We supply classroom kits to a large maker of robotics courses, and we need a four-wheel drive robot car chassis kit. Students of twelve and up build it with hand tools and a soldering iron, then program it indoors on dry, dusty floors. They add the cells, a stop button and a radio controller board.

Our customer reviews the contract every year and often moves the sensor mounting holes then, so that change must not wait for new tooling. The customer's spare wheels must fit.

The maker moulds small toys. Its presses take nothing over 100 mm across, and its assembly bench has few hands.

| Need | Target or limit |
|---|---|
| Volume | 30,000 kits a year |
| Size, ready to run | within 290 x 180 x 80 mm |
| Mass, ready to run, no payload | 750 g at most |
| Payload on top | 1 kg, on a clear flat area of at least 100 x 90 mm |
| Supply | four AA cells (IEC LR6), 6 V, changed without tools |
| Drive at each wheel | 1:48 reduction; 208 rpm unloaded at 5 V |
| Torque at each wheel | 0.025 N m continuous; 0.078 N m held at 5 V; survives 0.1 N m stalled on 6 V |
| Speed, unloaded at 5 V | at least 0.6 m/s |
| Turning | on the spot with full payload, floor friction 0.8 |
| Floor clearance | at least 10 mm |
| Distance feedback | one pulse per 12 mm or finer, for the user's fork sensors |
| Controller | board 54 x 35 mm, guarded from payload and floor; its maker can place the two M3 holes to suit |
| Stop button | 19 mm panel type |
| Wheel shaft | 5.4 mm round, 3.7 mm across two flats |

## Design

**What the floor asks of each wheel**

Ready to run, the car may weigh about 0.63 kg, and it carries 1 kg more. The payload area will lie forward of the middle, so a front wheel takes about 5 N. When the car turns on the spot every tyre scrubs sideways. With wheels 115 mm apart lengthwise and 135 mm across, about 0.65 of the friction force must come from the drive. At friction 0.8 and full load that is 0.65 x 0.8 x 4 N x 32.5 mm = 0.068 N m on an average wheel. Empty, it is 0.026 N m. Turning with full payload is the hardest duty for all four wheels at once.

**Four motors and no steering**

A steered axle can't turn the car on the spot, so the two sides run at different speeds. One motor per side with a belt would save two motors, but each would then carry two wheels. At the continuous torque its current doubles from 0.4 to 0.8 A, and the winding loss rises from 0.8 W to 0.8² x 5 ohm = 3.2 W. That is too much for a motor of about 1 W. Each wheel therefore gets its own motor.

The wheel is 65 mm in diameter: 208 rpm gives 0.71 m/s.

**Two decks from one pattern**

A single deck with the motors hung below it has the area, but it leaves the controller open to either the payload or the floor. Two decks 30 mm apart put it between them. The bracket tops stand 26 mm above the lower deck, and the button's tags reach 21 mm below the upper one, so 30 mm holds both.

Each deck is 255 x 150 x 3 mm acrylic, cut by laser. It is too large for the presses, and a new hole pattern needs only a new cutting file. Both decks share one pattern. With 10 N in the middle, carried only by the two side posts 114 mm apart on a strip 35 mm wide, the stress is 285 N mm / 52.5 mm³ = 5.4 MPa. Acrylic bears about 10 MPa for long.

Six brass hexagon posts, 5 mm across flats and tapped M3, join the decks.

**Motors lengthwise, gears folded onto two axes**

A plain spur train would put the motors across the car. Even with the tyres out at the 180 mm limit, the motor ends would face each other about 22 mm apart. A crown gear turns the drive through 90 degrees, lays the motors lengthwise and leaves 41 mm between the encoder discs for the leads.

A size 130 motor turns at 10,000 rpm on 5 V, and 10,000 / 48 = 208 rpm. The train is 24/8 x 36/9 x 27/18 x 32/12 = 48, in module 0.5. It climbs to and fro between the output shaft and one steel pin 11.2 mm away, so the gearbox is only 23 mm high and 19 mm wide.

At a 0.1 N m stall the last mesh carries 100 N mm / 8 mm = 12.5 N on a 3.2 mm face. With a form factor of 0.35 that is about 22 MPa. Motor pinion and idler are nylon, and the other gears are acetal.

The motor gives about 5 V / 1,047 rad/s = 4.8 mN m per ampere. One ampere through 1:48 is 0.23 N m without losses, so 0.078 N m needs an efficiency of 34%.

**The wheel on its shaft**

The acetal output shaft runs straight in the ABS housing. The wheel's middle lies 19 mm outside the gearbox. In a turn at friction 0.6 the load at the root of the flats is 5 N x 18 mm + 2.3 N x 32.5 mm = 165 N mm. On about 10 mm³ that is 16 MPa. The sharp corner there may double that, near acetal's fatigue strength, so the root needs a radius. The outer bearing takes about 17 N from the wheel on a length of only 1.6 mm, or 2 MPa. The inner bearing is 6.3 mm long.

Rim and encoder disc push onto the flats by hand, gripped by small ribs. The disc has 20 slots, so one pulse is 204 / 20 = 10.2 mm. It dips into an opening in the lower deck with 1.5 mm free on each side.

**Holding a gearbox to a flat sheet**

The gearbox stands on the lower deck between two T-shaped acrylic brackets whose heads hook underneath. Two M3 x 30 screws pass through all three. The lower nut lies 0.1 mm above the deck with a flat toward it, so it can't turn while a student drives the screw from outside. The screw heads clear the rim by 1.2 mm.

**Cells, leads and the stop**

The polypropylene cell holder sits on the upper deck at the rear, open at the top. Its bays are 15.3 mm apart. Conical springs press the cells against hollow brass rivets, and three of the springs carry their own link to the next bay.

The controller is bought, with four bridges limited to 1 A each. Its two fixing holes match those of the holder, so one pair of deck holes serves both. The eight motor leads run down the middle under a cable tie. The supply and button plugs face the rear, where a finger reaches them with both decks on. The button is downstream of both fuses and cuts both the motors and the logic. No lead crosses a moving joint.

The controller's fuse lies 150 mm of lead away from the cells, and a short in that lead could burn a student. A second resettable fuse therefore sits right at the holder's plus tag, outside the end wall. It holds 1.85 A and trips at 3.7 A. One leg, in a sleeve, is pressed through the wall and soldered to the tag; the other takes the red lead. A turn with full payload draws about 2.5 A, but only for 5 s. The fuse adds at most 0.1 ohm, which costs about 4% of the torque when all four wheels are held.

**What is moulded, and who assembles what**

Housings, gears, rims, discs, straps and holder are small injection mouldings. The largest, the holder, is 63 mm across. The tyres are pressed rubber.

The bench builds the parts that need care: greased gearmotors, tyres on rims, and the riveted holder with its soldered fuse. Each gearmotor fills from one open side, then takes a cover, two screws and a strap. The student solders the motor leads, mounts the motors, posts and controller, closes the upper deck, and then pushes on the wheels. For service, two plugs and six screws free the upper deck.

**Check against the brief**

- Volume: to be tested. 60,000 decks and 240,000 brackets a year need many laser hours, and 120,000 gearmotors many bench hours for few hands; both must be worked out. Not costed.
- Size: met, 255 x 162 x 70 mm with cells.
- Mass: met, an estimated 630 g.
- Payload and area: met, 1 kg on about 120 x 100 mm of clear deck.
- Cells: met; four AA, lifted out by hand beside the payload.
- Reduction and wheel speed: 1:48 is met. The 208 rpm isn't shown, since it leaves out the gears' drag; if a measurement falls short, the motor needs a faster winding.
- Torque: to be tested, since it rests on gear efficiency. The cells, behind about 1.1 ohm with their fuse, give one wheel 0.98 A, which makes its 0.078 N m at an efficiency of 35%, or all four about 0.05 N m at once. At the 0.1 N m stall the last mesh sees about 22 MPa, and the idler, which also carries the friction after it, an estimated 25 MPa. Acetal yields near 65 MPa and moist nylon near 45 MPa, so the teeth should survive a stall; repeated ones are to be tested. The continuous 0.025 N m needs 27% at 0.4 A, and a check of the motor's heat.
- Speed: 0.71 m/s before that drag; the same measurement must show the 176 rpm that 0.6 m/s needs.
- Turning on the spot: missed at full payload. The car manages friction up to about 0.6, not 0.8, and only for 5 s at a time, since the bridges then cut out. Empty, it turns at 0.8, but the cells load the rear wheels more, so their bridges may also cut out after 5 s. With these motors, four AA cells can't give more. Before release we need the buyer's answer: is friction 0.6 in turns of up to 5 s enough, or should we price stronger motors, bridges that allow them more current for longer, and a supply beyond the four AA cells, which add mass?
- Floor clearance: met unloaded, 12 mm under the bracket heads. If the hollow tyres give more than 2 mm under payload, they need a thicker wall.
- Feedback: met, 10.2 mm a pulse.
- Controller, button and shaft: met. The board lies between the decks, the button opening is 19.2 mm, and the shaft is as specified. Whether the customer's spare wheels also clear the screw heads is open until we have a sample.

Some weak spots stay open. There is no suspension, so an uneven floor can unload a wheel; the buyer must tell us how level the floors are. The two inner cells are held only by their springs and may jump out in a fall, so the holder needs a strap over them. Wear in the short outer bearing, which has no seal against dust, and the push needed to fit a wheel, estimated at 45 N, are still to be tested.

Before release, tests must show that the fuse at the holder carries a full-load turn, trips on a short of fresh cells, at 5.5 A or so, and that neither the tripped fuse itself nor a short of worn cells, which may not trip it, leaves anything hot enough to burn.

design.py (build123d, millimetres) builds the pieces and their assembly, and ends with product, the parts list, where each made piece names the folder of its shop programs. Its other words: bodies: what moves as one, the first standing still; joins: how the copies of a body hold; joints: a tree, each at 0 in the pose drawn; couples: gears, screws, belts and cables; rolls: how it runs on the floor; cables: drawn only; order: each copy with the way it comes from, and how far; show: about six seconds of the product at work; along: threaded on before the wire is fixed; in_place: wound, tied or threaded where it sits; carries: the load of its use; yearly: how many are made in a year; spec: the ratings, loads, sizes and flows of such a product; drives: what moves each axis; tools: tool points with their payload. Part 1 of 2:

FILE: design.py
"""Four-wheel drive robot car chassis: two acrylic decks, four 1:48 gearmotors, four wheels and a cell holder."""

import math

from build123d import *


LOW = (Align.CENTER, Align.CENTER, Align.MIN)
HIGH = (Align.CENTER, Align.CENTER, Align.MAX)
FLIP = Rot(180, 0, 0)
DRAFT = 0.6
SLOPE = math.tan(math.radians(DRAFT))
KNURL_GRIP, RIB_GRIP = 0.2, 0.1  # interference at the crests of the rotor's knurl, and of the ribs that a hand pushes on
SLIP, PIN_PLAY, PLAY = 0.05, 0.15, 0.2  # on the diameter: seats, gears on the steel pin, moulded running fits
END_PLAY = 0.1
LEAD_IN = 0.3

# Fasteners: ISO 7045 pan heads, ISO 10642 countersunk heads, ISO 4032 nuts
M3, M3_TAP_DRILL, M3_CLEAR = 3, 2.5, 3.4
M3_PAN, M3_POINT, M3_SUNK, M3_SOCKET, M3_NUT = (5.6, 2.4), 0.35, (6.72, 1.86), (2, 1.1), (5.5, 2.4)
MOTOR_SCREW_L, POST_SCREW_L = 30, 8
HOLDER_SCREW_L, BOARD_SCREW_L = 10, 12

SHEET = 3
DECK_L, DECK_W, WAIST_W, SIDE_TAB_W, WELL_END, TIP_R = 255, 150, 100, 35, 92, 1
NOSE_CURVE = [(120, 43), (108, 65.5), (WELL_END, DECK_W / 2)]
AXLE_X = 57.5
CROSS_Y, CROSS_ALONG, CROSS_ACROSS = 22, (20, 6), (7, 14.5)
SIDE_SLOT_Y, SIDE_SLOT = 48, (14, 4)
TIP_SLOT, SLOT_W = ((98.4, 63.5), (112.5, 38)), 4
NOSE_SLOT_X, NOSE_SLOT_L = 115, 65
OPENING_X, OPENING_D = 97, 19.2  # takes a 19 mm panel button
SHORT_SLOT, SHORT_SLOT_X, SHORT_SLOT_Y, SHORT_SLOT_PITCH = (8, 4), 92, 25, 8
MIDDLE_SLOT = (-18, 15)
DECK_HOLE = 3.8
CORNER_POST, SIDE_POST_Y = (97.5, 50.5), 57
TAB_HOLE = (7, 70)
TIP_HOLES = [(107.5, 59.3), (114, 47)]
AXLE_HOLES = [(-AXLE_X, 0), (-AXLE_X, 11), (-AXLE_X, 33), (-53.5, 42.5)]
LEAD_HOLE = (-36, 5)
NOSE_HOLE, EDGE_HOLE = (123, 7), (83.5, 45)
SPARE_HOLE = (AXLE_X, 0)

# Posts and brackets
POST_L, POST_AF = 30, 5
POST_THREAD, POST_DRILLED = 7, 9.5
BRACKET_H, BRACKET_STEM, BRACKET_HEAD, BRACKET_R = 35, 12, (16, 6), 1.5
BRACKET_HOLE, BRACKET_SLOT_L, BRACKET_PLAY = 3.8, 5.5, (0.5, 0.4)

# Gearbox: x runs from the output axis to the motor, z along the output axis, outboard from the seam
BOX_NOSE, BOX_END, BOX_H, NOSE_R, BACK_R, EDGE_R = 11.2, 25.5, 23, 4, 0.8, 0.5
CASE_DEPTH, COVER_DEPTH = 10.3, 8.7
BOX_WALL, BOX_FLOOR = 1.3, 1.3
NECK_END, NECK_R = 36.7, 11.3
NOSE_TAB, NOSE_TAB_HOLE, NOSE_TAB_R = (5, 5, 2.8), 2.4, 0.6
PEG_D, PEG_H = 4, 1.8
LUG_X, LUG_L, LUG_W, LUG_H = 30, 2.2, 5, 2
MOUNT_X, MOUNT_D, MOUNT_BOSS = 20.5, 3.1, 5.2
NUT_ROOM = 0.1  # between the lower nut's flat and the deck
MOUNT_PITCH = BOX_H - M3_NUT[0] - 2 * NUT_ROOM
CORNER_HOLE, CORNER_HOLE_D = (23.7, 9), 1.7
BOX_SCREW, BOX_SCREW_D, BOX_SCREW_L, BOX_SCREW_HEAD, BOX_SCREW_POINT = (22.5, 5.1), 2, 13, (3.8, 1.66), 0.8
SCREW_BOSS, SCREW_PAD, HEAD_ROOM, HEAD_DEPTH = 4.2, 5.6, 4, 1.9
PILOT_D, PILOT_DEPTH, SCREW_CLEAR = 1.55, 6.5, 2.1
DOWEL, DOWEL_D, DOWEL_H, DOWEL_BOSS = (-8.5, 8.8), 1.8, 2.5, 3.9
SHAFT_BOSS, PIN_BOSS = 7.8, 4.4
PIN_D, PIN_L, PIN_Z, PIN_ROOM = 2, 18, -7.4, 0.5
SHAFT_D, SHAFT_AF, SHAFT_OUT, FLAT_L = 5.4, 3.7, 8.8, 7.8  # TT gearmotor shaft, double flat
SHAFT_CORE, SHAFT_CORE_DEPTH, SEAT_L = 1.9, 17, 7
SOCKET = (SHAFT_D - 0.02, SHAFT_AF + 0.1)  # at its inner end, which centres the shaft's tip; the rest of it is clear but for the ribs
CRUSH_R, CRUSH_PITCH, CRUSH_RAMP = 0.3, 2.4, 0.6  # ribs that grip the flats

# Gear train, 24/8 x 36/9 x 27/18 x 32/12 = 48, greased with its journals
MODULE, PRESSURE_ANGLE, SHIFT, BACKLASH = 0.5, math.radians(20), 0.5, 0.1
MOTOR_TEETH, CROWN_TEETH, FIRST_TEETH, IDLER_TEETH = 8, 24, 9, 36
SLEEVE_TEETH, SECOND_TEETH, LAST_TEETH, OUTPUT_TEETH = 18, 27, 12, 32  # the idler's pinion is a sleeve round the output shaft
TOOTH_FORMS = {  # shift, addendum and dedendum in modules; flare of the root in mm
    MOTOR_TEETH: (SHIFT, 0.75, 1.25, 0), FIRST_TEETH: (SHIFT, 0.85, 1.5, 0), IDLER_TEETH: (-SHIFT, 1.2, 1.25, 0.14),
    SLEEVE_TEETH: (SHIFT, 0.85, 1.3, 0.04), SECOND_TEETH: (-SHIFT, 1.05, 1.25, 0.14), LAST_TEETH: (SHIFT, 0.9, 1.35, 0.04), OUTPUT_TEETH: (0, 1.05, 1.25, 0.06)}
CLOSED_UP = 0.05  # the play of the bores opens the meshes again under load
PIN_X = MODULE * (FIRST_TEETH + IDLER_TEETH) / 2 - CLOSED_UP
CROWN_RADII, CROWN_TIP = (5.9, 6.9), -1.8
CROWN_Z = (-4.5, -4.2, -2.8, 2.8)  # hub, disc, pinion
IDLER_Z = (-2.3, 0.4, 2.3, 5.3)  # hub, wheel, pinion
SECOND_Z = (CROWN_Z[3] + END_PLAY, 3.2, 5, 8.6)  # hub, wheel, pinion
OUTPUT_Z = (IDLER_Z[3] + END_PLAY, SECOND_Z[3])
PIN_HUB, IDLER_HUB = 4, 7.8
OUTPUT_GROOVE, MARK_D = (3.5, 6, 1.4), 1  # radii and depth of the coring in the output gear; the small hole in the wheels of the idler and the second gear
GATE_RECESS = (2, 0.4)  # the gate's stub stays below the gear's face
WEB_GATE, IDLER_GATE = 4, (IDLER_HUB + SHAFT_D + PLAY) / 4  # radii: on the web of the gears on the pin, in the end of the idler's hub
MOTOR_PINION_L, MOTOR_PINION_Z, MOTOR_PINION_BORE, PINION_LEAD_IN = 6, 4.3, 1.95, 0.2

# Motor, size 130: z along its shaft from the front face
CAN_D, CAN_AF, CAN_L, CAN_WALL, CAP_L, CAP_R = 20, 15, 20.3, 0.5, 4.7, 3
MOTOR_PILOT, CAP_BOSS, MOTOR_SHAFT, MOTOR_SHAFT_Z = (6, 1.6), (9, 2.2), 2, (-28, 9.5)
CAN_NOTCH, CAN_TAB, CAP_RIB_R = (4.4, 2), 1.6, 1
KNURL_RIDGES, KNURL_R, KNURL_L = 8, 0.2, 3
MAGNET_BORE, MAGNET_W, MAGNET_Z = 13.6, 11, (-15.5, -3)
ARMATURE_D, ARMATURE_Z, COMMUTATOR_D, COLLAR_L = 13, (-13, -5), 3.6, 1.5
POLES, POLE_W, SHOE_T, POLE_GAP = 3, 1.6, 1, 2.4
COIL_R, COIL_T, COIL_W, COIL_OVERHANG, RISER = 2.3, 2.4, 5, 2, (6, 3)
CAP_ROOM, CAP_FLOOR = (15, 11), 1.5
BRUSH_X, BRUSH_T, BRUSH_W, BRUSH_Z, TERMINAL_Y = 5.8, 0.3, 2.2, -22, 9
BRUSH_BENDS = (4.5, 2, -1.5)  # knee, heel and tip of the leaf
MOTOR_X, MOTOR_PLAY = BOX_END + 0.1, 0.1
STRAP_T, STRAP_W, STRAP_EYE_W, STRAP_BOSS = 1, 9.4, 11, 13
STRAP_WINDOW, STRAP_BAR, STRAP_R = (4.4, 5.6), 2.5, 1.5
STRAP_STRETCH = 0.4  # moulded short, so that it pulls the motor home

# Wheel: z outboard from the rim's inner lip
WHEEL_D, TYRE_W, RIM_W, TRACK = 65, 27, 25, 135
LIP_R, LIP_T, BARREL_R, BACK_BORE_R, FRONT_BORE_R, LEDGE_R = 25.7, 1.4, 23.7, 22.3, 21.7, 19.9
SPOKES, SPOKE_Z, LEDGE_Z, SPOKE_ROOT, SPOKE_TIP, VALLEY_R = 5, (21.5, 24), 22.7, 12.2, 5.6, 4
DISH_R, DISH_Z, DISH_WALL, DISH_BLEND, CAP_RADIUS, CAP_Z = (7.4, 8.4), 20, 1.7, 0.8, 5, 23
PIPS, PIP_R, PIP_D, PIP_H = 4, 6.2, 1.4, 1.2
DIMPLE_R, DIMPLE_D, DIMPLE_DEPTH = 15, 1.5, 0.4
HUB_D, HUB_OUT, HUB_CORE, RIB_T, RIB_Z = 9, 5.5, (4.4, 3.3), 1.2, 11.5
TREAD_PITCHES, TREAD_DEPTH, TREAD_GAP, TREAD_CROWN, SHOULDER_R = 28, 0.8, 3, 1.2, 2.6
TYRE_WALL, TYRE_GRIP = 2, 0.9
TREAD_ROWS = [(-13.5, -7.9, 0), (-7, -3, 0.25), (-2.1, 2.1, 0.5), (3, 7, 0.25), (7.9, 13.5, 0)]  # from, to, lead in pitches
DISC_D, DISC_T, DISC_SLOTS, DISC_SLOT, DISC_SLOT_R = 25, 3, 20, (3.6, 1.3), 9.2
DISC_HUB_D = 8  # stops on the end of the shaft's flats

# Holder for four IEC LR6 (AA) cells, 14.5 x 50.5 at most
HOLDER_L, HOLDER_W, HOLDER_H, HOLDER_R, HOLDER_WALL, HOLDER_FLOOR = 58, 63, 15.5, 6.3, 1.3, 1.4
HOLDER_X, BAY_PITCH, SEAT_Z = -83, 15.3, 2
SIDE_H, CLIP_L, CLIP_H = 10.8, (20, 18), 12.8  # the clip's length at its foot and at its top
CLIP_R, CLIP_Z = 7.55, 8.65  # the hollow of its lip, which stands 0.6 over the cell
WINDOW_W, WINDOW_H, WINDOW_DRAFT = 2.3, 4, 3  # under each lip, for the steel that forms it
DIVIDER_T, DIVIDER_H, DIVIDER_DIP, DIVIDER_RUN, DIVIDER_BLEND = 0.95, 9, 5, (28, 40), 1.2
LINK_NOTCH = (1.2, 7.2)  # width and floor, where a spring's tail crosses a divider
SCREW_SEAT_D, CRADLE_X, COUNTERSINK_D = 9, 18, 6.8
EJECTOR_X, EJECTOR_D, EJECTOR_DEPTH = 23, 4, 0.1
RAMP_Y, RAMP_W, RAMP_OUT, RAMP_ANGLE = 4, 1.2, 2.2, 30  # leads the cell's shoulder, so that its pip passes the rivet's rim
SADDLE_W, SADDLE_T, SADDLE_H = 7, 0.8, 5.5  # under the base turn of each spring
CELL_D, CELL_L, CELL_PIP = 14.3, 50.3, (5.1, 1.2)
RIVET_D, RIVET_WALL, RIVET_HEAD, RIVET_RIM, RIVET_CURL = 2.5, 0.25, (4.2, 0.7), 0.15, 0.15
TAG_D, TAG_REACH, TAG_TAIL, TAG_HOLE = 5, 4.6, 2.8, 1
SPRING_WIRE, SPRING_RADII, SPRING_COILS, SPRING_FREE = 0.6, (4.1, 2.5), 3.5, 10.5
EYE_TURN, BASE_TURN, TIP_TURN = 270, 240, 180  # the flat turns, in degrees
SPRING_ENDS = (1, -1, 1, -1)  # the end of each bay that has the spring
MOTOR_LEAD, HOLDER_LEAD, LEAD_EXIT = 1.4, 1.2, 1.6
HOLDER_FUSE, FUSE_START, FUSE_OFF, FUSE_LEG, FUSE_PITCH = (15.7, 10.2, 3), 7, 2, 0.8, 5.1  # its body starts beyond the rivet's rim and stands clear of the end wall

# What the buyer adds to make it run: cells, stop button, controller, plugs and two cable ties
BUTTON_D, BUTTON_FLANGE, BUTTON_THREAD_L, BUTTON_BODY, BUTTON_TAG = 19, (22, 1.8), 12, (17, 19), (3, 24)
BUTTON_CAP, BUTTON_NUT = (15, 4), (22, 3)
BUTTON_BLADE = (0.5, 2.8)
BOARD, BOARD_X, SPACER = (35, 54, 1.6), -95, (6, 2.5)
RADIO_AT, RADIO, BRIDGE_AT, BRIDGE = (-96, 0), (13, 12, 2.4), (-92, 12), (6, 5, 1.6)
CAPACITOR_AT, CAPACITOR, FUSE_AT, FUSE = (-95, 21), (6.3, 7.7), (-101, -13), (4.5, 3.2, 1)
CONVERTER_AT, CONVERTER = (-95, -21), (5, 5, 3)
JST_PH, JST_XH = (2, 3.9, 4.5, 6, 2), (2.5, 4.9, 5.8, 7, 2.8)  # pitch; the socket's two ends, width and height; what the plug stands out
MOTOR_PLUG, SUPPLY_PLUG, BUTTON_PLUG = (2, JST_PH), (2, JST_XH), (3, JST_XH)  # ways and series: none fits another's socket
SOCKET_WALL, SOCKET_FLOOR, PLUG_KEY, PLUG_GRIP, WAY, WAY_DEPTH = 0.6, 1.5, 1.6, 0.04, 1.5, 0.5
MOTOR_SOCKET_Y, REAR_SOCKET_Y = {1: 4, -1: 12}, 8  # for the front and the rear motors; for supply and button
TIE_W, TIE_T, TIE_SPAN, TIE_HEAD = 2.5, 1, 7.2, (4.5, 4.5, 3.5)

# Places that follow
AXLE_Z = WHEEL_D / 2
LOWER_TOP = AXLE_Z - BOX_H / 2
LOWER_Z, UPPER_Z = LOWER_TOP - SHEET, LOWER_TOP + POST_L
UPPER_TOP = UPPER_Z + SHEET
SEAM_Y = 38.1
BOX_IN, BOX_OUT = SEAM_Y - COVER_DEPTH, SEAM_Y + CASE_DEPTH
BRACKET_X = AXLE_X - MOUNT_X
SHAFT_Z = (-COVER_DEPTH - SHAFT_OUT, CASE_DEPTH + SHAFT_OUT)
RIM_Z = (TRACK - RIM_W) / 2 - SEAM_Y
DISC_Z = CROSS_Y - DISC_T / 2 - SEAM_Y
DISC_HUB_L = SHAFT_Z[0] + FLAT_L - DISC_Z - DISC_T
CAP_END = CAN_L + CAP_L
STRAP_NECK, STRAP_HOOK = NECK_END - MOTOR_X - CAP_END, LUG_X - MOTOR_X - CAP_END + STRAP_STRETCH
BAYS = [BAY_PITCH * k for k in (1.5, 0.5, -0.5, -1.5)]
CELL_Z, BAY_END = SEAT_Z + CELL_D / 2, HOLDER_L / 2 - HOLDER_WALL
EYE_R = (RIVET_D + SPRING_WIRE) / 2
SPRING_L = 2 * BAY_END - SPRING_WIRE - RIVET_HEAD[1] - CELL_L  # fitted, under the cell
RIVETS = [(-end, y) for end, y in zip(SPRING_ENDS, BAYS)] + [(SPRING_ENDS[0], BAYS[0])]  # four plus contacts, and the end spring's
LEAD_EXITS = [BAYS[0] - TAG_REACH, BAYS[3] - TAG_REACH]
END_HOLES = [(end, y, RIVET_D + END_PLAY) for end, y in RIVETS] + [(1, y, LEAD_EXIT) for y in LEAD_EXITS]
BOARD_TOP = LOWER_TOP + SPACER[1] + BOARD[2]


def both(x, y):
    """A place and its twin across the x axis."""
    return [(x, y), (x, -y)] if y else [(x, 0)]


def four(x, y):
    return both(x, y) + both(-x, y)


POSTS = four(*CORNER_POST) + both(0, SIDE_POST_Y)
FIXING_HOLES = both(HOLDER_X, BAYS[0])  # for the holder on the upper deck and the controller on the lower one


def double_flat(diameter, across):
    with BuildSketch() as section:
        Circle(diameter / 2)
        Rectangle(diameter + 1, across, mode=Mode.INTERSECT)
    return section.sketch


def drafted_pin(diameter, depth):
    """A core pin that stands on z = 0 and has that diameter at its tip."""
    with BuildPart() as pin:
        Cone(diameter / 2 + depth * SLOPE, diameter / 2, depth, align=LOW)
    return pin.part


def make_deck():
    with BuildPart() as deck:
        with BuildSketch() as plan:
            # One quarter, then mirrored
            with BuildLine():
                Polyline((DECK_L / 2, 0), (0, 0), (0, DECK_W / 2), (SIDE_TAB_W / 2, DECK_W / 2), (SIDE_TAB_W / 2, WAIST_W / 2), (WELL_END, WAIST_W / 2), NOSE_CURVE[-1])
                start, heading = (DECK_L / 2, 0), (0, 1)
                for end in NOSE_CURVE:
                    start, heading = end, TangentArc(start, end, tangent=heading) % 1
            make_face()
            fillet(plan.vertices().group_by(Axis.Y)[-1].sort_by(Axis.X)[1:], TIP_R)
            with Locations((BRACKET_X, BOX_IN - SHEET / 2), (BRACKET_X, BOX_OUT + SHEET / 2)):
                Rectangle(BRACKET_STEM + BRACKET_PLAY[0], SHEET + BRACKET_PLAY[1], mode=Mode.SUBTRACT)
            with Locations((AXLE_X, CROSS_Y)):
                Rectangle(*CROSS_ALONG, mode=Mode.SUBTRACT)
                Rectangle(*CROSS_ACROSS, mode=Mode.SUBTRACT)
            with Locations((SHORT_SLOT_X, SHORT_SLOT_Y)), GridLocations(0, SHORT_SLOT_PITCH, 1, 3):
                Rectangle(*SHORT_SLOT, mode=Mode.SUBTRACT)
            SlotCenterPoint((Vector(TIP_SLOT[0]) + Vector(TIP_SLOT[1])) / 2, TIP_SLOT[1], SLOT_W, mode=Mode.SUBTRACT)
            mirror(about=Plane.XZ)
            with Locations((NOSE_SLOT_X, 0)):
                SlotOverall(NOSE_SLOT_L, SLOT_W, rotation=90, mode=Mode.SUBTRACT)
            with Locations((OPENING_X, 0)):
                Circle(OPENING_D / 2, mode=Mode.SUBTRACT)
            mirror(about=Plane.YZ)
            with Locations(both(0, SIDE_SLOT_Y)):
                Rectangle(*SIDE_SLOT, mode=Mode.SUBTRACT)
            with Locations(both(*MIDDLE_SLOT)):
                Rectangle(*SHORT_SLOT, mode=Mode.SUBTRACT)
            with Locations(POSTS + four(*TAB_HOLE) + both(*EDGE_HOLE) + both(*LEAD_HOLE) + [p for hole in AXLE_HOLES for p in both(*hole)]):
                Circle(DECK_HOLE / 2, mode=Mode.SUBTRACT)
            with Locations([p for hole in TIP_HOLES + [NOSE_HOLE] for p in four(*hole)] + [SPARE_HOLE] + FIXING_HOLES):
                Circle(M3_CLEAR / 2, mode=Mode.SUBTRACT)
        extrude(amount=SHEET)
    return deck.part


def make_bracket():
    """Its origin lies between the shoulders that hook under the deck."""
    middle = SHEET + BOX_H / 2
    with BuildPart() as bracket:
        with BuildSketch() as outline:
            Rectangle(*BRACKET_HEAD, align=(Align.CENTER, Align.MAX))
            Rectangle(BRACKET_STEM, BRACKET_H - BRACKET_HEAD[1], align=(Align.CENTER, Align.MIN))
            corners = outline.vertices().group_by(Axis.Y)
            fillet(corners[0] + corners[-1], BRACKET_R)
            with Locations((0, middle + MOUNT_PITCH / 2)):
                Circle(BRACKET_HOLE / 2, mode=Mode.SUBTRACT)
            with Locations((0, middle - MOUNT_PITCH / 2)):
                SlotOverall(BRACKET_SLOT_L, M3_CLEAR, rotation=90, mode=Mode.SUBTRACT)
        extrude(amount=SHEET)
    return bracket.part


def make_post():
    point = M3_TAP_DRILL / 2 / math.tan(math.radians(59))
    with BuildPart() as post:
        with BuildSketch():
            RegularPolygon(POST_AF / 2, 6, major_radius=False)
        extrude(amount=POST_L / 2, both=True)
        with BuildSketch(Plane.XZ):
            with Locations((0, POST_L / 2)):
                Polygon((0, 0), (0, -POST_DRILLED - point), (M3_TAP_DRILL / 2, -POST_DRILLED), (M3_TAP_DRILL / 2, -POST_THREAD), (M3 / 2, -POST_THREAD), (M3 / 2, 0), align=None)
                Polygon((POST_AF / 2, 0), (POST_AF / 2 + 1, -1), (POST_AF / 2 + 1, 0), align=None)
            mirror(about=Plane.XZ)
        revolve(axis=Axis.Z, mode=Mode.SUBTRACT)
    return post.part


def housing_half(depth, shaft_boss, pin_boss):
    """What case and cover share. The seam is z = 0; the bosses end at the given heights."""
    floor = depth - BOX_FLOOR
    with BuildPart() as half:
        with BuildSketch() as plan:
            with Locations((-BOX_NOSE, 0)):
                Rectangle(BOX_NOSE + BOX_END, BOX_H, align=(Align.MIN, Align.CENTER))
            fillet(plan.vertices().group_by(Axis.X)[0], NOSE_R)
            fillet(plan.vertices().group_by(Axis.X)[-1], BACK_R)
        extrude(amount=depth, taper=DRAFT)
        fillet(half.edges().group_by(Axis.Z)[-1], EDGE_R)
        # Neck, cored to the can's flats, and the notch for the motor's pilot
        with BuildSketch(Plane.YZ.offset(BOX_END - BOX_WALL)):
            Circle(NECK_R)
            Rectangle(BOX_H, COVER_DEPTH, align=(Align.CENTER, Align.MIN), mode=Mode.INTERSECT)
        extrude(amount=NECK_END - BOX_END + BOX_WALL)
        split(bisect_by=Plane((NECK_END, 0, 0), z_dir=(1, 0, SLOPE)), keep=Keep.BOTTOM)
        with BuildPart(mode=Mode.SUBTRACT):
            with BuildSketch(Plane.YZ.offset(BOX_END - 1)):
                add(double_flat(CAN_D + 2 * MOTOR_PLAY, CAN_AF + 2 * MOTOR_PLAY))
            extrude(amount=NECK_END)
            split(bisect_by=Plane((BOX_END, 0, 0), z_dir=(1, 0, -SLOPE)))
        with BuildSketch(Plane.YZ.offset(BOX_END - 2 * BOX_WALL)):
            Circle((MOTOR_PILOT[0] + MOTOR_PLAY) / 2)
        extrude(amount=3 * BOX_WALL, mode=Mode.SUBTRACT)
        # Gear room
        with BuildSketch():
            with Locations((BOX_WALL - BOX_NOSE, 0)):
                Rectangle(BOX_NOSE + BOX_END - 2 * BOX_WALL, BOX_H - 2 * BOX_WALL, align=(Align.MIN, Align.CENTER))
            for places, diameter in ((both(*DOWEL), DOWEL_BOSS), (both(MOUNT_X, MOUNT_PITCH / 2), MOUNT_BOSS), (both(*BOX_SCREW), SCREW_BOSS)):
                with Locations(places):
                    Circle(diameter / 2, mode=Mode.SUBTRACT)
            with Locations(both(MOUNT_X + BOX_H / 2, BOX_SCREW[1] + BOX_H / 2) + both(DOWEL[0] - BOX_H / 2, DOWEL[1] + BOX_H / 2)):
                Rectangle(BOX_H, BOX_H, mode=Mode.SUBTRACT)
        extrude(amount=floor, taper=DRAFT, mode=Mode.SUBTRACT)
        for x, diameter, end in ((0, SHAFT_BOSS, shaft_boss), (PIN_X, PIN_BOSS, pin_boss)):
            with Locations((x, 0, end)):
                Cone(diameter / 2, diameter / 2 + (depth - end) * SLOPE, depth - end - EDGE_R, align=LOW)
        # Lug for the strap: a ramp toward the motor, a square face toward the nose
        with BuildSketch(Plane.XY.offset(COVER_DEPTH)), Locations((LUG_X, 0)):
            Rectangle(LUG_L, LUG_W, align=(Align.MIN, Align.CENTER))
        extrude(amount=LUG_H, taper=DRAFT)
        lug_top = half.faces().filter_by(Plane.XY).filter_by_position(Axis.X, LUG_X, LUG_X + LUG_L).sort_by(Axis.Z)[-1]
        chamfer(lug_top.edges().sort_by(Axis.X)[-1], LUG_L / 2)
        for places, diameter in (([(0, 0)], SHAFT_D + PLAY), (both(MOUNT_X, MOUNT_PITCH / 2), MOUNT_D), (both(*CORNER_HOLE), CORNER_HOLE_D)):
            pin = drafted_pin(diameter, depth)
            with Locations(places):
                add(pin, mode=Mode.SUBTRACT)
    return half.part


def make_gear_case():
    """The outboard half, with the nose tab and the peg that holds the pin's socket."""
    boss = OUTPUT_Z[1] + END_PLAY
    screw_hole, mount_hole, dowel_hole = drafted_pin(SCREW_CLEAR, CASE_DEPTH), drafted_pin(MOUNT_D, CASE_DEPTH), drafted_pin(DOWEL_D, CASE_DEPTH - BOX_FLOOR)
    with BuildPart() as case:
        add(housing_half(CASE_DEPTH, boss, boss))
        with BuildSketch() as tab:
            with Locations((-BOX_NOSE - NOSE_TAB[0], 0)):
                Rectangle(NOSE_TAB[0] + BOX_WALL / 2, NOSE_TAB[1], align=(Align.MIN, Align.CENTER))
            fillet(tab.vertices().group_by(Axis.X)[0], NOSE_TAB_R)
        extrude(amount=NOSE_TAB[2], taper=DRAFT)
        with BuildSketch(Plane.XY.offset(CASE_DEPTH)), Locations((PIN_X, 0)):
            Circle(PEG_D / 2)
        extrude(amount=PEG_H, taper=DRAFT)
        with Locations((0, 0, CASE_DEPTH - 1)), Locations(both(*BOX_SCREW)):
            Cone(SCREW_PAD / 2 - 0.2, SCREW_PAD / 2, HEAD_DEPTH, align=HIGH)
        with Locations(both(*BOX_SCREW)):
            add(screw_hole, mode=Mode.SUBTRACT)
            with Locations((0, 0, CASE_DEPTH)):
                Hole(HEAD_ROOM / 2, HEAD_DEPTH)
        with Locations(both(MOUNT_X, MOUNT_PITCH / 2)):
            add(mount_hole, mode=Mode.SUBTRACT)
        with Locations((-BOX_NOSE - NOSE_TAB[0] / 2, 0)):
            Hole(NOSE_TAB_HOLE / 2)
        with Locations((PIN_X, 0)):
            Cylinder((PIN_D + SLIP) / 2, PIN_Z + PIN_L + PIN_ROOM, align=LOW, mode=Mode.SUBTRACT)
        with Locations(both(*DOWEL)):
            add(dowel_hole, mode=Mode.SUBTRACT)
    return case.part


def make_gear_cover():
    """The inboard half, flush with its neck."""
    pilot = drafted_pin(PILOT_D, PILOT_DEPTH)
    with BuildPart() as cover:
        add(housing_half(COVER_DEPTH, END_PLAY - IDLER_Z[0], END_PLAY - CROWN_Z[0]))
        with Locations(both(*DOWEL)):
            Cylinder(DOWEL_D / 2, DOWEL_H, align=HIGH)
        chamfer(cover.edges().group_by(Axis.Z)[0], LEAD_IN)
        with Locations(both(*BOX_SCREW)):
            add(pilot, mode=Mode.SUBTRACT)
        with Locations((PIN_X, 0)):
            Cylinder((PIN_D + SLIP) / 2, END_PLAY - PIN_Z, align=LOW, mode=Mode.SUBTRACT)
    return cover.part


def half_tooth(teeth, shift, radius, thinned):
    """Half the angle that an involute tooth spans at that radius."""
    pitch = MODULE * teeth / 2
    angle = math.acos(min(pitch * math.cos(PRESSURE_ANGLE) / radius, 1))
    thickness = MODULE * (math.pi / 2 + 2 * shift * math.tan(PRESSURE_ANGLE)) - thinned
    return thickness / (2 * pitch) + math.tan(PRESSURE_ANGLE) - PRESSURE_ANGLE - math.tan(angle) + angle


def gear_outline(teeth):
    """A spur gear with a tooth on +x; the pinions are shifted out."""
    (shift, addendum, dedendum, flare), pitch = TOOTH_FORMS[teeth], MODULE * teeth / 2
    root, tip = pitch + MODULE * (shift - dedendum), pitch + MODULE * (shift + addendum)
    foot = max(root, pitch * math.cos(PRESSURE_ANGLE))

    def point(tooth, side, radius):
        angle = 2 * math.pi * tooth / teeth + side * (half_tooth(teeth, shift, radius, BACKLASH / 2) + flare / root * (radius < foot))
        return radius * math.cos(angle), radius * math.sin(angle)

    with BuildSketch() as outline:
        with BuildLine():
            for tooth in range(teeth):
                for side in (-1, 1):
                    ThreePointArc(*(point(tooth, side, radius) for radius in (foot, (foot + tip) / 2, tip)))
                    if foot > root:
                        Line(point(tooth, side, root), point(tooth, side, foot))
                Line(point(tooth, -1, tip), point(tooth, 1, tip))
                Line(point(tooth, 1, root), point(tooth + 1, -1, root))
        make_face()
    return outline.sketch


def crown_tooth(radius):
    """The section of a crown tooth at that radius: the rack that rolls on the motor pinion there."""
    rolling = radius * MOTOR_TEETH / CROWN_TEETH
    flank = math.tan(math.acos(MODULE * MOTOR_TEETH / 2 * math.cos(PRESSURE_ANGLE) / rolling))
    half = math.pi * radius / CROWN_TEETH - rolling * half_tooth(MOTOR_TEETH, SHIFT, rolling, 0) - BACKLASH / 2
    root, tip = (half - (z + rolling) * flank for z in (CROWN_Z[2], CROWN_TIP))
    with BuildSketch(Plane.YZ.offset(radius)) as section:
        Polygon((-root, CROWN_Z[2]), (root, CROWN_Z[2]), (tip, CROWN_TIP), (-tip, CROWN_TIP), align=None)
    return section.sketch


def gate_recess():
    """A dimple that opens downward from z = 0."""
    with BuildPart() as recess:
        Cone(GATE_RECESS[0] / 2, GATE_RECESS[0] / 2 - GATE_RECESS[1] / 2, GATE_RECESS[1], align=LOW)
    return recess.part


def make_crown_gear():
    tooth = loft([crown_tooth(radius) for radius in CROWN_RADII])
    with BuildPart() as gear:
        with Locations((0, 0, CROWN_Z[0])):
            Cylinder(PIN_HUB / 2, CROWN_Z[1] - CROWN_Z[0], align=LOW)
        with Locations((0, 0, CROWN_Z[1])):
            Cylinder(CROWN_RADII[1] + END_PLAY, CROWN_Z[2] - CROWN_Z[1], align=LOW)
        with PolarLocations(0, CROWN_TEETH, 180 / CROWN_TEETH):
            add(tooth)
        with BuildSketch(Plane.XY.offset(CROWN_Z[2])):
            add(gear_outline(FIRST_TEETH))
        extrude(amount=CROWN_Z[3] - CROWN_Z[2])
        Hole((PIN_D + PIN_PLAY) / 2)
        with Locations((WEB_GATE, 0, CROWN_Z[1])):
            add(gate_recess(), mode=Mode.SUBTRACT)
    return gear.part


def compound_gear(levels, hub, wheel_teeth, pinion_teeth, pinion_turned, bore, gate):
    with BuildPart() as gear:
        with Locations((0, 0, levels[0])):
            Cylinder(hub / 2, levels[1] - levels[0], align=LOW)
        with BuildSketch(Plane.XY.offset(levels[1])):
            add(gear_outline(wheel_teeth))
        extrude(amount=levels[2] - levels[1])
        with BuildSketch(Plane.XY.offset(levels[2])):
            add(gear_outline(pinion_teeth), rotation=pinion_turned)
        extrude(amount=levels[3] - levels[2])
        Hole(bore / 2)
        with Locations((0, MODULE * wheel_teeth / 2 - 2.3 * MARK_D)):
            Hole(MARK_D / 2)
        with Locations(gate):
            add(gate_recess(), mode=Mode.SUBTRACT)
    return gear.part


def make_idler_gear():
    """Runs loose on the output shaft."""
    return compound_gear(IDLER_Z, IDLER_HUB, IDLER_TEETH, SLEEVE_TEETH, 0, SHAFT_D + PLAY, (IDLER_GATE, 0, IDLER_Z[0]))


def make_second_gear():
    return compound_gear(SECOND_Z, PIN_HUB, SECOND_TEETH, LAST_TEETH, 180 / LAST_TEETH, PIN_D + PIN_PLAY, (WEB_GATE, 0, SECOND_Z[1]))


def make_output_shaft():
    with BuildPart() as shaft:
        with Locations((0, 0, SHAFT_Z[0])):
            Cylinder(SHAFT_D / 2, SHAFT_Z[1] - SHAFT_Z[0], align=LOW)
        chamfer(shaft.edges().filter_by(GeomType.CIRCLE), LEAD_IN)
        # The outboard journal has draft; the wheel's seat beyond it is straight
        with Locations((0, 0, OUTPUT_Z[1])):
            add(drafted_pin(SHAFT_D, SHAFT_Z[1] - SEAT_L - OUTPUT_Z[1]))
        with Locations((0, 0, SHAFT_Z[0]), (0, 0, SHAFT_Z[1])), GridLocations(0, SHAFT_AF + SHAFT_D, 1, 2):
            Box(SHAFT_D, SHAFT_D, 2 * FLAT_L, mode=Mode.SUBTRACT)
        with BuildSketch(Plane.XY.offset(OUTPUT_Z[0])):
            add(gear_outline(OUTPUT_TEETH))
        extrude(amount=OUTPUT_Z[1] - OUTPUT_Z[0])
        with BuildSketch(Plane.XZ) as groove:
            inner, outer, depth = OUTPUT_GROOVE
            with Locations(((inner + outer) / 2, OUTPUT_Z[1])):
                Trapezoid(outer - inner, depth, 80, rotation=180, align=(Align.CENTER, Align.MIN))
            fillet(groove.vertices().group_by(Axis.Y)[0], EDGE_R)
        revolve(axis=Axis.Z, mode=Mode.SUBTRACT)
        with Locations(Pos(0, 0, SHAFT_Z[0]), Pos(0, 0, SHAFT_Z[1]) * FLIP):
            Cone(SHAFT_CORE / 2, SHAFT_CORE / 2 - SHAFT_CORE_DEPTH * SLOPE, SHAFT_CORE_DEPTH, align=LOW, mode=Mode.SUBTRACT)
    return shaft.part


def make_motor_pinion():
    """Its bore is blind: the rotor's tip stops the press."""
    with BuildPart() as pinion:
        with BuildSketch():
            add(gear_outline(MOTOR_TEETH))
        extrude(amount=MOTOR_PINION_L)
        Cylinder(MOTOR_PINION_BORE / 2, MOTOR_SHAFT_Z[1] - MOTOR_PINION_Z, align=LOW, mode=Mode.SUBTRACT)
        chamfer(pinion.faces().sort_by(Axis.Z)[0].inner_wires()[0].edges(), PINION_LEAD_IN)
    return pinion.part


def strap_section(grown):
    """The room inside the strap's U, grown by so much."""
    neck, end = STRAP_NECK, STRAP_HOOK - STRAP_BAR
    with BuildSketch(Plane.XZ) as section:
        Polygon((0, end), (COVER_DEPTH + (neck - end) * SLOPE + grown, end), (COVER_DEPTH + grown, neck + 0.5), (CAN_AF / 2 + MOTOR_PLAY + grown, grown), (0, grown), align=None)
        fillet(section.vertices().group_by(Axis.Y)[-1].sort_by(Axis.X)[-1], CAP_R + grown)
        mirror(about=Plane.YZ)
    return section.sketch


def make_strap():
    """Lies on the motor's cap at z = 0; its eyes hook behind the lugs."""
    neck, end = STRAP_NECK, STRAP_HOOK - STRAP_BAR
    with BuildPart() as strap:
        extrude(strap_section(STRAP_T), amount=STRAP_EYE_W, both=True)
        extrude(strap_section(0), amount=STRAP_EYE_W, both=True, mode=Mode.SUBTRACT)
        with BuildSketch(Plane.YZ) as band:
            Polygon((0, STRAP_T), (0, end), (STRAP_EYE_W / 2, end), (STRAP_EYE_W / 2 - 0.2, neck - 1), (STRAP_W / 2 + 0.2, neck + 1), (STRAP_W / 2, STRAP_T), align=None)
            fillet(band.vertices().sort_by(Axis.X)[-1], STRAP_R)
            mirror(about=Plane.YZ)
        extrude(amount=CAN_D, both=True, mode=Mode.INTERSECT)
        Cylinder(STRAP_BOSS / 2, STRAP_T, align=LOW)
        Hole((CAP_BOSS[0] + PLAY) / 2)
        with Locations((0, 0, STRAP_HOOK)):
            Box(2 * CAN_D, STRAP_WINDOW[1], STRAP_WINDOW[0], align=LOW, mode=Mode.SUBTRACT)
    return strap.part


def shaft_socket(end, depth):
    """The room for the TT gearmotor shaft, which comes in from below; its round and its flats have draft."""
    with BuildPart() as socket:
        with BuildSketch(Plane.XY.offset(end)):
            Rectangle(2 * SHAFT_D, SOCKET[1])
        extrude(amount=-depth, taper=-DRAFT)
        with Locations((0, 0, end)):
            Cone(SOCKET[0] / 2 + depth * SLOPE, SOCKET[0] / 2, depth, align=HIGH, mode=Mode.INTERSECT)
    return socket.part


def crush_ribs(mouth, end):
    """Two ribs on each flat of a socket, ramped toward its mouth."""
    with BuildPart() as ribs:
        with Locations((0, 0, mouth + LEAD_IN + CRUSH_RAMP)), GridLocations(CRUSH_PITCH, SHAFT_AF - RIB_GRIP + 2 * CRUSH_R, 2, 2):
            Cone(CRUSH_R / 6, CRUSH_R, CRUSH_RAMP, align=HIGH)
            Cylinder(CRUSH_R, end - mouth - LEAD_IN - CRUSH_RAMP, align=LOW)
    return ribs.part


def make_rim():
    dish_back = DISH_Z - DISH_WALL
    socket = SHAFT_Z[1] - RIM_Z
    valley, mid_wall = SPOKE_ROOT / 2 / math.tan(math.pi / SPOKES), (BACK_BORE_R + BARREL_R) / 2
    with BuildPart() as rim:
        # Barrel, with a lip at each side and a ledge behind the front one
        with BuildSketch(Plane.XZ) as barrel:
            Polygon((BACK_BORE_R, 0), (LIP_R, 0), (LIP_R, LIP_T), (BARREL_R, LIP_T + 0.2), (BARREL_R, RIM_W - LIP_T - 0.2), (LIP_R, RIM_W - LIP_T), (LIP_R, RIM_W), (FRONT_BORE_R + 0.2, RIM_W),
                    (FRONT_BORE_R, LEDGE_Z), (LEDGE_R + 0.1, LEDGE_Z), (LEDGE_R, SPOKE_Z[0]), (BACK_BORE_R - SPOKE_Z[0] * SLOPE, SPOKE_Z[0]), align=None)
            corners = barrel.vertices().group_by(Axis.Y)
            fillet(corners[0] + corners[-1], LIP_T / 2)
        revolve(axis=Axis.Z)
        # Star
        with BuildPart() as star:
            with BuildSketch(Plane.XY.offset(SPOKE_Z[0])) as outline:
                with PolarLocations(0, SPOKES):
                    Polygon((0, 0), (valley, -SPOKE_ROOT / 2), (mid_wall, -SPOKE_TIP / 2), (mid_wall, SPOKE_TIP / 2), (valley, SPOKE_ROOT / 2), align=None)
                fillet(outline.vertices().sort_by_distance((0, 0, 0))[:SPOKES], VALLEY_R)
            extrude(amount=SPOKE_Z[1] - SPOKE_Z[0])
            fillet([edge for edge in star.edges().group_by(Axis.Z)[-1] if math.hypot(edge.center().X, edge.center().Y) < LEDGE_R], EDGE_R)
        # A rib behind each spoke, rising toward the barrel
        with BuildPart() as ribs:
            with BuildSketch(Plane.XY.offset(SPOKE_Z[0])), Locations((DISH_R[1], 0)):
                Rectangle(mid_wall - DISH_R[1], RIB_T, align=(Align.MIN, Align.CENTER))
            extrude(amount=RIB_Z - SPOKE_Z[0], taper=DRAFT)
            split(bisect_by=Plane((BACK_BORE_R, 0, RIB_Z), z_dir=(dish_back - RIB_Z, 0, BACK_BORE_R - DISH_R[1])))
            with PolarLocations(0, SPOKES):
                add(ribs.part)
        # Dish with its cap, and the hub behind it
        with BuildSketch(Plane.XZ):
            Polygon((0, -HUB_OUT), (HUB_D / 2, -HUB_OUT), (HUB_D / 2 + (dish_back + HUB_OUT) * SLOPE, dish_back), (DISH_R[0] + DISH_WALL - 0.5, dish_back), (DISH_R[1] + DISH_WALL - 0.5, SPOKE_Z[0]), (0, SPOKE_Z[0]), align=None)
        revolve(axis=Axis.Z)
        with BuildSketch(Plane.XZ) as dish:
            Polygon((0, CAP_Z), (CAP_RADIUS - 0.3, CAP_Z), (CAP_RADIUS, DISH_Z), (DISH_R[0], DISH_Z), (DISH_R[1], SPOKE_Z[1]),
                    (DISH_R[1] + DISH_WALL, SPOKE_Z[1]), (DISH_R[1] + DISH_WALL, RIM_W), (0, RIM_W), align=None)
            fillet([dish.vertices().sort_by_distance(corner)[0] for corner in ((CAP_RADIUS, CAP_Z, 0), (DISH_R[1], SPOKE_Z[1], 0))], DISH_BLEND)
        revolve(axis=Axis.Z, mode=Mode.SUBTRACT)
        with Locations((0, 0, DISH_Z)), PolarLocations(PIP_R, PIPS):
            Cone(PIP_D / 2, PIP_D / 2 - 0.2, PIP_H, align=LOW)
        with Locations((0, 0, SPOKE_Z[1])), PolarLocations(DIMPLE_R, SPOKES):
            Cone(DIMPLE_D / 2 - 0.2, DIMPLE_D / 2, DIMPLE_DEPTH, align=HIGH, mode=Mode.SUBTRACT)
        # Socket for the TT gearmotor shaft, which stops on the step of the cored hole behind it
        add(shaft_socket(socket, HUB_OUT + socket), mode=Mode.SUBTRACT)
        chamfer(rim.faces().sort_by(Axis.Z)[0].edges(), LEAD_IN)
        add(crush_ribs(-HUB_OUT, socket))
        with BuildSketch(Plane.XY.offset(socket)):
            add(double_flat(*HUB_CORE))
        extrude(amount=CAP_Z - DISH_WALL - socket, taper=DRAFT, mode=Mode.SUBTRACT)
    return rim.part


def crowned(radius, width):
    """The tyre's outer section: a crowned tread, round shoulders and side walls that run in to the rim's lips."""
    side = TYRE_W / 2 - width
    with BuildSketch() as section:
        with BuildLine():
            crown = ThreePointArc((radius - TREAD_CROWN, -side), (radius, 0), (radius - TREAD_CROWN, side))
            Polyline(crown @ 1, (BARREL_R - 1, side), (BARREL_R - 1, -side), crown @ 0)
        make_face()
        fillet(section.vertices().group_by(Axis.X)[-1], SHOULDER_R)
    return section.sketch


def tread_block(start, end):
    with BuildPart() as block:
        with BuildSketch(Plane.XZ):
            add(crowned(WHEEL_D / 2, 0.1))
            with Locations((WHEEL_D / 2, (start + end) / 2)):
                Rectangle(2 * (TREAD_DEPTH + TYRE_WALL), end - start, mode=Mode.INTERSECT)
        revolve(axis=Axis.Z, revolution_arc=360 / TREAD_PITCHES - TREAD_GAP)
    return block.part


def make_tyre():
    """A hollow shell whose beads lie between the rim's lips; z = 0 is its middle."""
    bead, inside = RIM_W / 2 - LIP_T - 0.2, WHEEL_D / 2 - TREAD_DEPTH - TYRE_WALL
    with BuildPart() as tyre:
        with BuildSketch(Plane.XZ):
            add(crowned(WHEEL_D / 2 - TREAD_DEPTH, 0))
        revolve(axis=Axis.Z)
        for start, end, lead in TREAD_ROWS:
            block = tread_block(start, end)
            with PolarLocations(0, TREAD_PITCHES, lead * 360 / TREAD_PITCHES + TREAD_GAP / 2):
                add(block)
        with BuildSketch(Plane.XZ):
            with BuildLine():
                Polyline((0, 0), (0, TYRE_W / 2), (LIP_R + 1, TYRE_W / 2), (LIP_R, RIM_W / 2), (LIP_R, bead + 0.2), (BARREL_R - TYRE_GRIP, bead), (BARREL_R - TYRE_GRIP, bead - TYRE_WALL), (LIP_R + 0.5, bead - TYRE_WALL))
                Polyline((LIP_R + 0.5, bead - TYRE_WALL), (LIP_R + 1.5, bead - 0.5), (inside - 0.8, bead - 1.2))
                TangentArc((inside, 0), (inside - 0.8, bead - 1.2), tangent=(0, 1))
                Line((inside, 0), (0, 0))
            make_face()
            mirror(about=Plane.XZ)
        revolve(axis=Axis.Z, mode=Mode.SUBTRACT)
    return tyre.part


def make_encoder_disc():
    """Pushed home, its hub keeps it in the middle of the deck's opening."""
    with BuildPart() as disc:
        with BuildSketch():
            Circle(DISC_D / 2)
            with PolarLocations(DISC_SLOT_R, DISC_SLOTS):
                Rectangle(*DISC_SLOT, mode=Mode.SUBTRACT)
        extrude(amount=DISC_T)
        Cone(DISC_HUB_D / 2, DISC_HUB_D / 2 + DISC_HUB_L * SLOPE, DISC_HUB_L, align=HIGH)
        add(shaft_socket(DISC_T, DISC_T + DISC_HUB_L), mode=Mode.SUBTRACT)
        chamfer(disc.faces().sort_by(Axis.Z)[0].inner_wires()[0].edges(), LEAD_IN)
        add(crush_ribs(-LEAD_IN - CRUSH_RAMP, DISC_T))
    return disc.part


def holder_tray():
    """The room inside the holder."""
    lean = (CELL_Z - HOLDER_FLOOR) * SLOPE
    with BuildPart() as tray:
        with BuildSketch(Plane.XY.offset(HOLDER_FLOOR)):
            Rectangle(2 * (BAY_END - lean), HOLDER_W - 2 * HOLDER_WALL)
        extrude(amount=HOLDER_H)
        draft(tray.faces().filter_by(Plane.XY, reverse=True), Plane.XY.offset(HOLDER_FLOOR), -DRAFT)
        fillet(tray.edges().group_by(Axis.Z)[0].filter_by(Axis.X), HOLDER_R - HOLDER_WALL)
    return tray.part


def clip_lip():
    """What the clip on the +y side curls over its cell; its top slopes, to let the cell in."""
    wall = HOLDER_W / 2 - HOLDER_WALL
    with BuildPart() as lip:
        with BuildSketch(Plane.YZ):
            Polygon((wall + 0.15, CLIP_Z), (wall + 0.15, CLIP_H), (wall - LEAD_IN, CLIP_H), (wall - LEAD_IN - CLIP_H + CLIP_Z, CLIP_Z), align=None)
            with Locations((BAYS[0], CLIP_Z)):
                Circle(CLIP_R, mode=Mode.SUBTRACT)
        extrude(amount=CLIP_L[0] / 2, both=True)
    return lip.part


def clip_window():
    """The hollow under that lip, open through the holder's underside."""
    inner, lean = CLIP_R - WINDOW_W, math.tan(math.radians(WINDOW_DRAFT))
    with BuildPart() as window:
        with BuildSketch(Plane.YZ), Locations((BAYS[0], CLIP_Z)):
            Circle(CLIP_R)
            Polygon((0, 0), (0, -CLIP_Z), (CLIP_R + CLIP_Z * SLOPE, -CLIP_Z), (CLIP_R, 0), align=None)
            with Locations((0, -CLIP_Z)):
                Rectangle(CLIP_R + HOLDER_WALL, WINDOW_H, align=(Align.MIN, Align.MIN))
            Polygon((inner, -CLIP_Z), (2 * CLIP_R, -CLIP_Z), (2 * CLIP_R, CLIP_Z), (inner + 2 * CLIP_Z * lean, CLIP_Z), align=None, mode=Mode.INTERSECT)
        extrude(amount=CLIP_L[0] / 2, both=True)
    return window.part


def holder_ramp():
    """Stands on the floor against the end wall x = 0, and leans out toward -x."""
    rise = RAMP_OUT / math.tan(math.radians(RAMP_ANGLE))
    with BuildPart() as ramp:
        with BuildSketch(Plane.XY.offset(HOLDER_FLOOR / 2)), Locations((HOLDER_WALL / 2, 0)):
            Rectangle(RAMP_OUT + HOLDER_WALL / 2, RAMP_W, align=(Align.MAX, Align.CENTER))
        extrude(amount=CELL_Z + rise, taper=DRAFT)
        split(bisect_by=Plane((-RAMP_OUT, 0, CELL_Z - 1), z_dir=(-rise, 0, RAMP_OUT)), keep=Keep.BOTTOM)
    return ramp.part


def holder_saddle():
    """Stands like a ramp; the spring's base turn lies in its hollow."""
    with BuildPart() as saddle:
        with BuildSketch(Plane.XY.offset(HOLDER_FLOOR / 2)), Locations((HOLDER_WALL / 2, 0)):
            Rectangle(SADDLE_T + HOLDER_WALL / 2, SADDLE_W, align=(Align.MAX, Align.CENTER))
        extrude(amount=SADDLE_H - HOLDER_FLOOR / 2, taper=DRAFT)
        with BuildSketch(Plane.YZ), Locations((0, CELL_Z)):
            Circle(SPRING_RADII[0] + (SPRING_WIRE + END_PLAY) / 2)
        extrude(amount=HOLDER_WALL, both=True, mode=Mode.SUBTRACT)
    return saddle.part

def make_cell_holder():
    lip, window, ramp, saddle = clip_lip(), clip_window(), holder_ramp(), holder_saddle()
    with BuildPart() as holder:
        with BuildSketch(Plane.YZ):
            RectangleRounded(HOLDER_W, HOLDER_H, HOLDER_R, align=(Align.CENTER, Align.MIN))
        extrude(amount=HOLDER_L / 2, both=True)
        add(holder_tray(), mode=Mode.SUBTRACT)
        # The side walls are low, but for a clip in the middle that curls over the outer cell
        with PolarLocations(0, 2):
            add(lip)
            add(window, mode=Mode.SUBTRACT)
        with BuildSketch(Plane.XZ):
            Polygon((0, CLIP_H), (CLIP_L[1] / 2, CLIP_H), (CLIP_L[0] / 2, SIDE_H), (BAY_END, SIDE_H), (BAY_END + 0.2, HOLDER_H), (0, HOLDER_H), align=None)
            mirror(about=Plane.YZ)
        extrude(amount=HOLDER_W, both=True, mode=Mode.SUBTRACT)
        # Dividers, blended into the floor, dipped for a finger and notched for the springs' tails
        with BuildPart():
            with BuildSketch(Plane.YZ) as divider:
                foot, top = DIVIDER_T / 2 + 2 * DIVIDER_BLEND, DIVIDER_T / 2 - (DIVIDER_H - HOLDER_FLOOR) * SLOPE
                Polygon((0, HOLDER_FLOOR / 2), (foot, HOLDER_FLOOR / 2), (foot, HOLDER_FLOOR), (DIVIDER_T / 2, HOLDER_FLOOR), (top, DIVIDER_H), (0, DIVIDER_H), align=None)
                fillet(divider.vertices().sort_by_distance((DIVIDER_T / 2, HOLDER_FLOOR, 0))[0], DIVIDER_BLEND)
                mirror(about=Plane.YZ)
            wall = extrude(amount=(HOLDER_L - HOLDER_WALL) / 2, both=True, mode=Mode.PRIVATE)
            with GridLocations(0, BAY_PITCH, 1, 3):
                add(wall)
            with BuildSketch(Plane.XZ):
                Polygon((-DIVIDER_RUN[0] / 2, DIVIDER_DIP), (DIVIDER_RUN[0] / 2, DIVIDER_DIP), (DIVIDER_RUN[1] / 2, DIVIDER_H), (-DIVIDER_RUN[1] / 2, DIVIDER_H), align=None)
                with Locations((BAY_END, LINK_NOTCH[1]), (-BAY_END, LINK_NOTCH[1])):
                    Rectangle(2 * LINK_NOTCH[0], DIVIDER_H, align=(Align.CENTER, Align.MIN))
            extrude(amount=HOLDER_W, both=True, mode=Mode.SUBTRACT)
        # The cells lie on two low ribs, level with the screw seats
        with BuildSketch(Plane.XY.offset(HOLDER_FLOOR)):
            with GridLocations(2 * CRADLE_X, 0, 2, 1):
                Rectangle(HOLDER_WALL, HOLDER_W - HOLDER_R)
            with Locations(both(0, BAYS[0])):
                Circle(SCREW_SEAT_D / 2)
        extrude(amount=SEAT_Z - HOLDER_FLOOR)
        with Locations((0, 0, SEAT_Z)), Locations(both(0, BAYS[0])):
            CounterSinkHole(M3_CLEAR / 2, COUNTERSINK_D / 2, counter_sink_angle=90)
        with Locations((0, 0, HOLDER_FLOOR)), Locations(four(EJECTOR_X, BAYS[0] - 1)):
            Cylinder(EJECTOR_D / 2, EJECTOR_DEPTH, align=HIGH, mode=Mode.SUBTRACT)
        # Each bay has a saddle at its minus end and a ramp at its plus end
        for end, y in zip(SPRING_ENDS, BAYS):
            with Locations(Pos(end * BAY_END, y) * Rot(0, 0, 90 - 90 * end)):
                add(saddle)
            with Locations(Pos(-end * BAY_END, y + RAMP_Y) * Rot(0, 0, 90 + 90 * end)):
                add(ramp)
        for end, y, diameter in END_HOLES:
            with Locations((end * HOLDER_L / 2, y, CELL_Z)):
                Cylinder(diameter / 2, 2 * HOLDER_WALL + 1, rotation=(0, 90, 0), mode=Mode.SUBTRACT)
    return holder.part


def tubular_rivet(length):
    """A domed head on a hollow shank; z = 0 is the underside of the head."""
    with BuildPart() as rivet:
        with BuildSketch(Plane.XZ):
            with BuildLine():
                Polyline((0, RIVET_HEAD[1]), (0, 0), (RIVET_D / 2 - RIVET_WALL, 0), (RIVET_D / 2 - RIVET_WALL, -length), (RIVET_D / 2, -length), (RIVET_D / 2, 0), (RIVET_HEAD[0] / 2, 0), (RIVET_HEAD[0] / 2, RIVET_RIM))
                TangentArc((0, RIVET_HEAD[1]), (RIVET_HEAD[0] / 2, RIVET_RIM), tangent=(1, 0))
            make_face()
        revolve(axis=Axis.Z)
    return rivet.part


def make_contact_rivet():
    """As set: its head clamps a spring's eye or the tag, and its rim is rolled over outside the wall."""
    grip = HOLDER_WALL + SPRING_WIRE
    with BuildPart() as rivet:
        add(tubular_rivet(grip))
        with BuildSketch(Plane.XZ), Locations((RIVET_D / 2 + RIVET_CURL, -grip)):
            Circle(RIVET_CURL + RIVET_WALL)
            Circle(RIVET_CURL, mode=Mode.SUBTRACT)
            Rectangle(RIVET_D, RIVET_D, align=(Align.CENTER, Align.MIN), mode=Mode.SUBTRACT)
        revolve(axis=Axis.Z)
    return rivet.part


def make_lead_tag():
    with BuildPart() as tag:
        with BuildSketch():
            Circle(TAG_D / 2)
            SlotCenterPoint((TAG_REACH / 2, 0), (TAG_REACH, 0), TAG_TAIL)
            Circle((RIVET_D + END_PLAY) / 2, mode=Mode.SUBTRACT)
            with Locations((TAG_REACH, 0)):
                Circle(TAG_HOLE / 2, mode=Mode.SUBTRACT)
        extrude(amount=SPRING_WIRE)
    return tag.part


def cone_turns():
    """Base turn, cone and tip of a contact spring, as (degrees to the left, radius, pitch). Drawn free; a cell presses it to SPRING_L with 9 N."""
    base, tip = SPRING_RADII
    halves, pitch = round(2 * SPRING_COILS), (SPRING_FREE - SPRING_WIRE) / SPRING_COILS
    return [(BASE_TURN, base, 0), *[(180, base + (tip - base) * (k + 0.5) / halves, pitch) for k in range(halves)], (TIP_TURN, tip, 0)]


def link_spring_run():
    """Start, heading and moves of the wire: an eye round the next bay's rivet, a straight tail (0, length, 0) and the cone on the z axis."""
    slant = math.degrees(math.asin((SPRING_RADII[0] + EYE_R) / BAY_PITCH))
    heading = 180 - slant + EYE_TURN
    start = Vector(BAY_PITCH, 0, SPRING_WIRE / 2) + Vector(0, EYE_R).rotate(Axis.Z, heading)
    return start, heading, [(-EYE_TURN, EYE_R, 0), (0, BAY_PITCH * math.cos(math.radians(slant)), 0), *cone_turns()]


def end_spring_run():
    """The same for the spring that ends the series: its eye lies inside its own base turn, which takes the black lead."""
    heading = 270 - EYE_TURN
    start = Vector(0, 0, SPRING_WIRE / 2) + Vector(0, -EYE_R).rotate(Axis.Z, heading)
    return start, heading, [(EYE_TURN, EYE_R, 0), (180, (EYE_R + SPRING_RADII[0]) / 2, 0), *cone_turns()]


def formed_wire(start, heading, moves):
    points = [start]
    for angle, size, pitch in moves:
        steps = round(abs(angle) / 15 if angle else size / SPRING_WIRE)
        chord = 2 * size * math.sin(math.radians(abs(angle) / steps / 2)) if angle else size / steps
        for _ in range(steps):
            points.append(points[-1] + Vector(chord, 0, pitch * angle / steps / 360).rotate(Axis.Z, heading + angle / steps / 2))
            heading += angle / steps
    with BuildPart() as wire:
        with BuildLine():
            path = Spline(points)
        with BuildSketch(Plane(path @ 0, z_dir=path % 0)):
            Circle(SPRING_WIRE / 2)
        sweep(path=path)
    return wire.part


def make_cell_spring():
    return formed_wire(*link_spring_run())


def make_end_spring():
    return formed_wire(*end_spring_run())


# The bought motor, without its bushes and the spring between its magnets


def make_motor_can():
    with BuildPart() as can:
        with BuildSketch():
            add(double_flat(CAN_D, CAN_AF))
        extrude(amount=-CAN_L)
        fillet(can.edges().group_by(Axis.Z)[-1], CAN_WALL)
        with BuildSketch(Plane.XY.offset(-CAN_WALL)):
            add(double_flat(CAN_D - 2 * CAN_WALL, CAN_AF - 2 * CAN_WALL))
        extrude(amount=-CAN_L, mode=Mode.SUBTRACT)
        Cylinder(MOTOR_PILOT[0] / 2, MOTOR_PILOT[1], align=LOW)
        Hole((MOTOR_SHAFT + SLIP) / 2)
        # A tab between two notches locks the cap on each round side
        with Locations((0, 0, -CAN_L)):
            Box(CAN_D, *CAN_NOTCH, align=LOW, mode=Mode.SUBTRACT)
        with BuildSketch(Plane.XY.offset(CAN_NOTCH[1] - CAN_L)), GridLocations(CAN_D - 2 * CAN_WALL, 0, 2, 1):
            Rectangle(1.5 * CAN_WALL, CAN_TAB)
        extrude(amount=-CAN_NOTCH[1] / 2)
    return can.part


def make_motor_brush():
    """Solder tab and leaf in one strip; z = 0 is its middle."""
    rub = (COMMUTATOR_D + BRUSH_T) / 2
    run = [(BRUSH_X, TERMINAL_Y + BRUSH_W / 2), *zip((BRUSH_X, rub, rub), BRUSH_BENDS)]
    with BuildPart() as brush:
        with BuildSketch():
            Polygon(*[(x + BRUSH_T / 2, y - BRUSH_T / 2 * (0 < k < 3)) for k, (x, y) in enumerate(run)], *[(x - BRUSH_T / 2, y) for x, y in run[::-1]], align=None)
        extrude(amount=BRUSH_W / 2, both=True)
        fillet(brush.edges().filter_by(Axis.X).group_by(Axis.Y)[-1], BRUSH_W / 2 - 0.1)
        with Locations(Plane.YZ.offset(BRUSH_X)), Locations((TERMINAL_Y, 0)):
            Hole(TAG_HOLE / 2)
    return brush.part


def make_motor_cap():
    can = make_motor_can()
    with BuildPart() as cap:
        with BuildSketch(Plane.XY.offset(-CAP_END)):
            add(double_flat(CAN_D, CAN_AF))
        extrude(amount=CAP_L + CAN_NOTCH[1])
        fillet(cap.edges().group_by(Axis.Z)[0], CAP_R)
        # A rib runs out to the end on each side of the groove for the can's tab
        with BuildSketch(Plane.XZ) as rib:
            with Locations((0, -CAP_END)):
                Rectangle(CAN_D - CAN_WALL, CAP_L, align=(Align.CENTER, Align.MIN))
            fillet(rib.vertices().group_by(Axis.Y)[0], CAP_RIB_R)
        extrude(amount=CAN_NOTCH[0] / 2, both=True)
        with Locations((0, 0, -CAP_END)):
            Cylinder(CAP_BOSS[0] / 2, CAP_BOSS[1], align=HIGH)
            with GridLocations(CAN_D, 0, 2, 1):
                Box(2, CAN_TAB, CAP_L + CAN_NOTCH[1] / 2, align=LOW, mode=Mode.SUBTRACT)
        with BuildSketch(Plane.XY.offset(CAP_FLOOR - CAP_END)):
            add(double_flat(*CAP_ROOM))
        extrude(amount=CAN_L, mode=Mode.SUBTRACT)
        Hole((MOTOR_SHAFT + SLIP) / 2)
        with Locations([(way * BRUSH_X, CAN_AF / 2, BRUSH_Z) for way in (1, -1)]):
            Box(BRUSH_T, CAN_AF / 2, BRUSH_W, mode=Mode.SUBTRACT)
        add(can, mode=Mode.SUBTRACT)
    return cap.part


def make_motor_magnet():
    with BuildPart() as magnet:
        with BuildSketch(Plane.XY.offset(MAGNET_Z[0])):
            Circle(CAN_D / 2 - CAN_WALL)
            Circle(MAGNET_BORE / 2, mode=Mode.SUBTRACT)
            Rectangle(CAN_D, MAGNET_W, align=(Align.MIN, Align.CENTER), mode=Mode.INTERSECT)
        extrude(amount=MAGNET_Z[1] - MAGNET_Z[0])
    return magnet.part
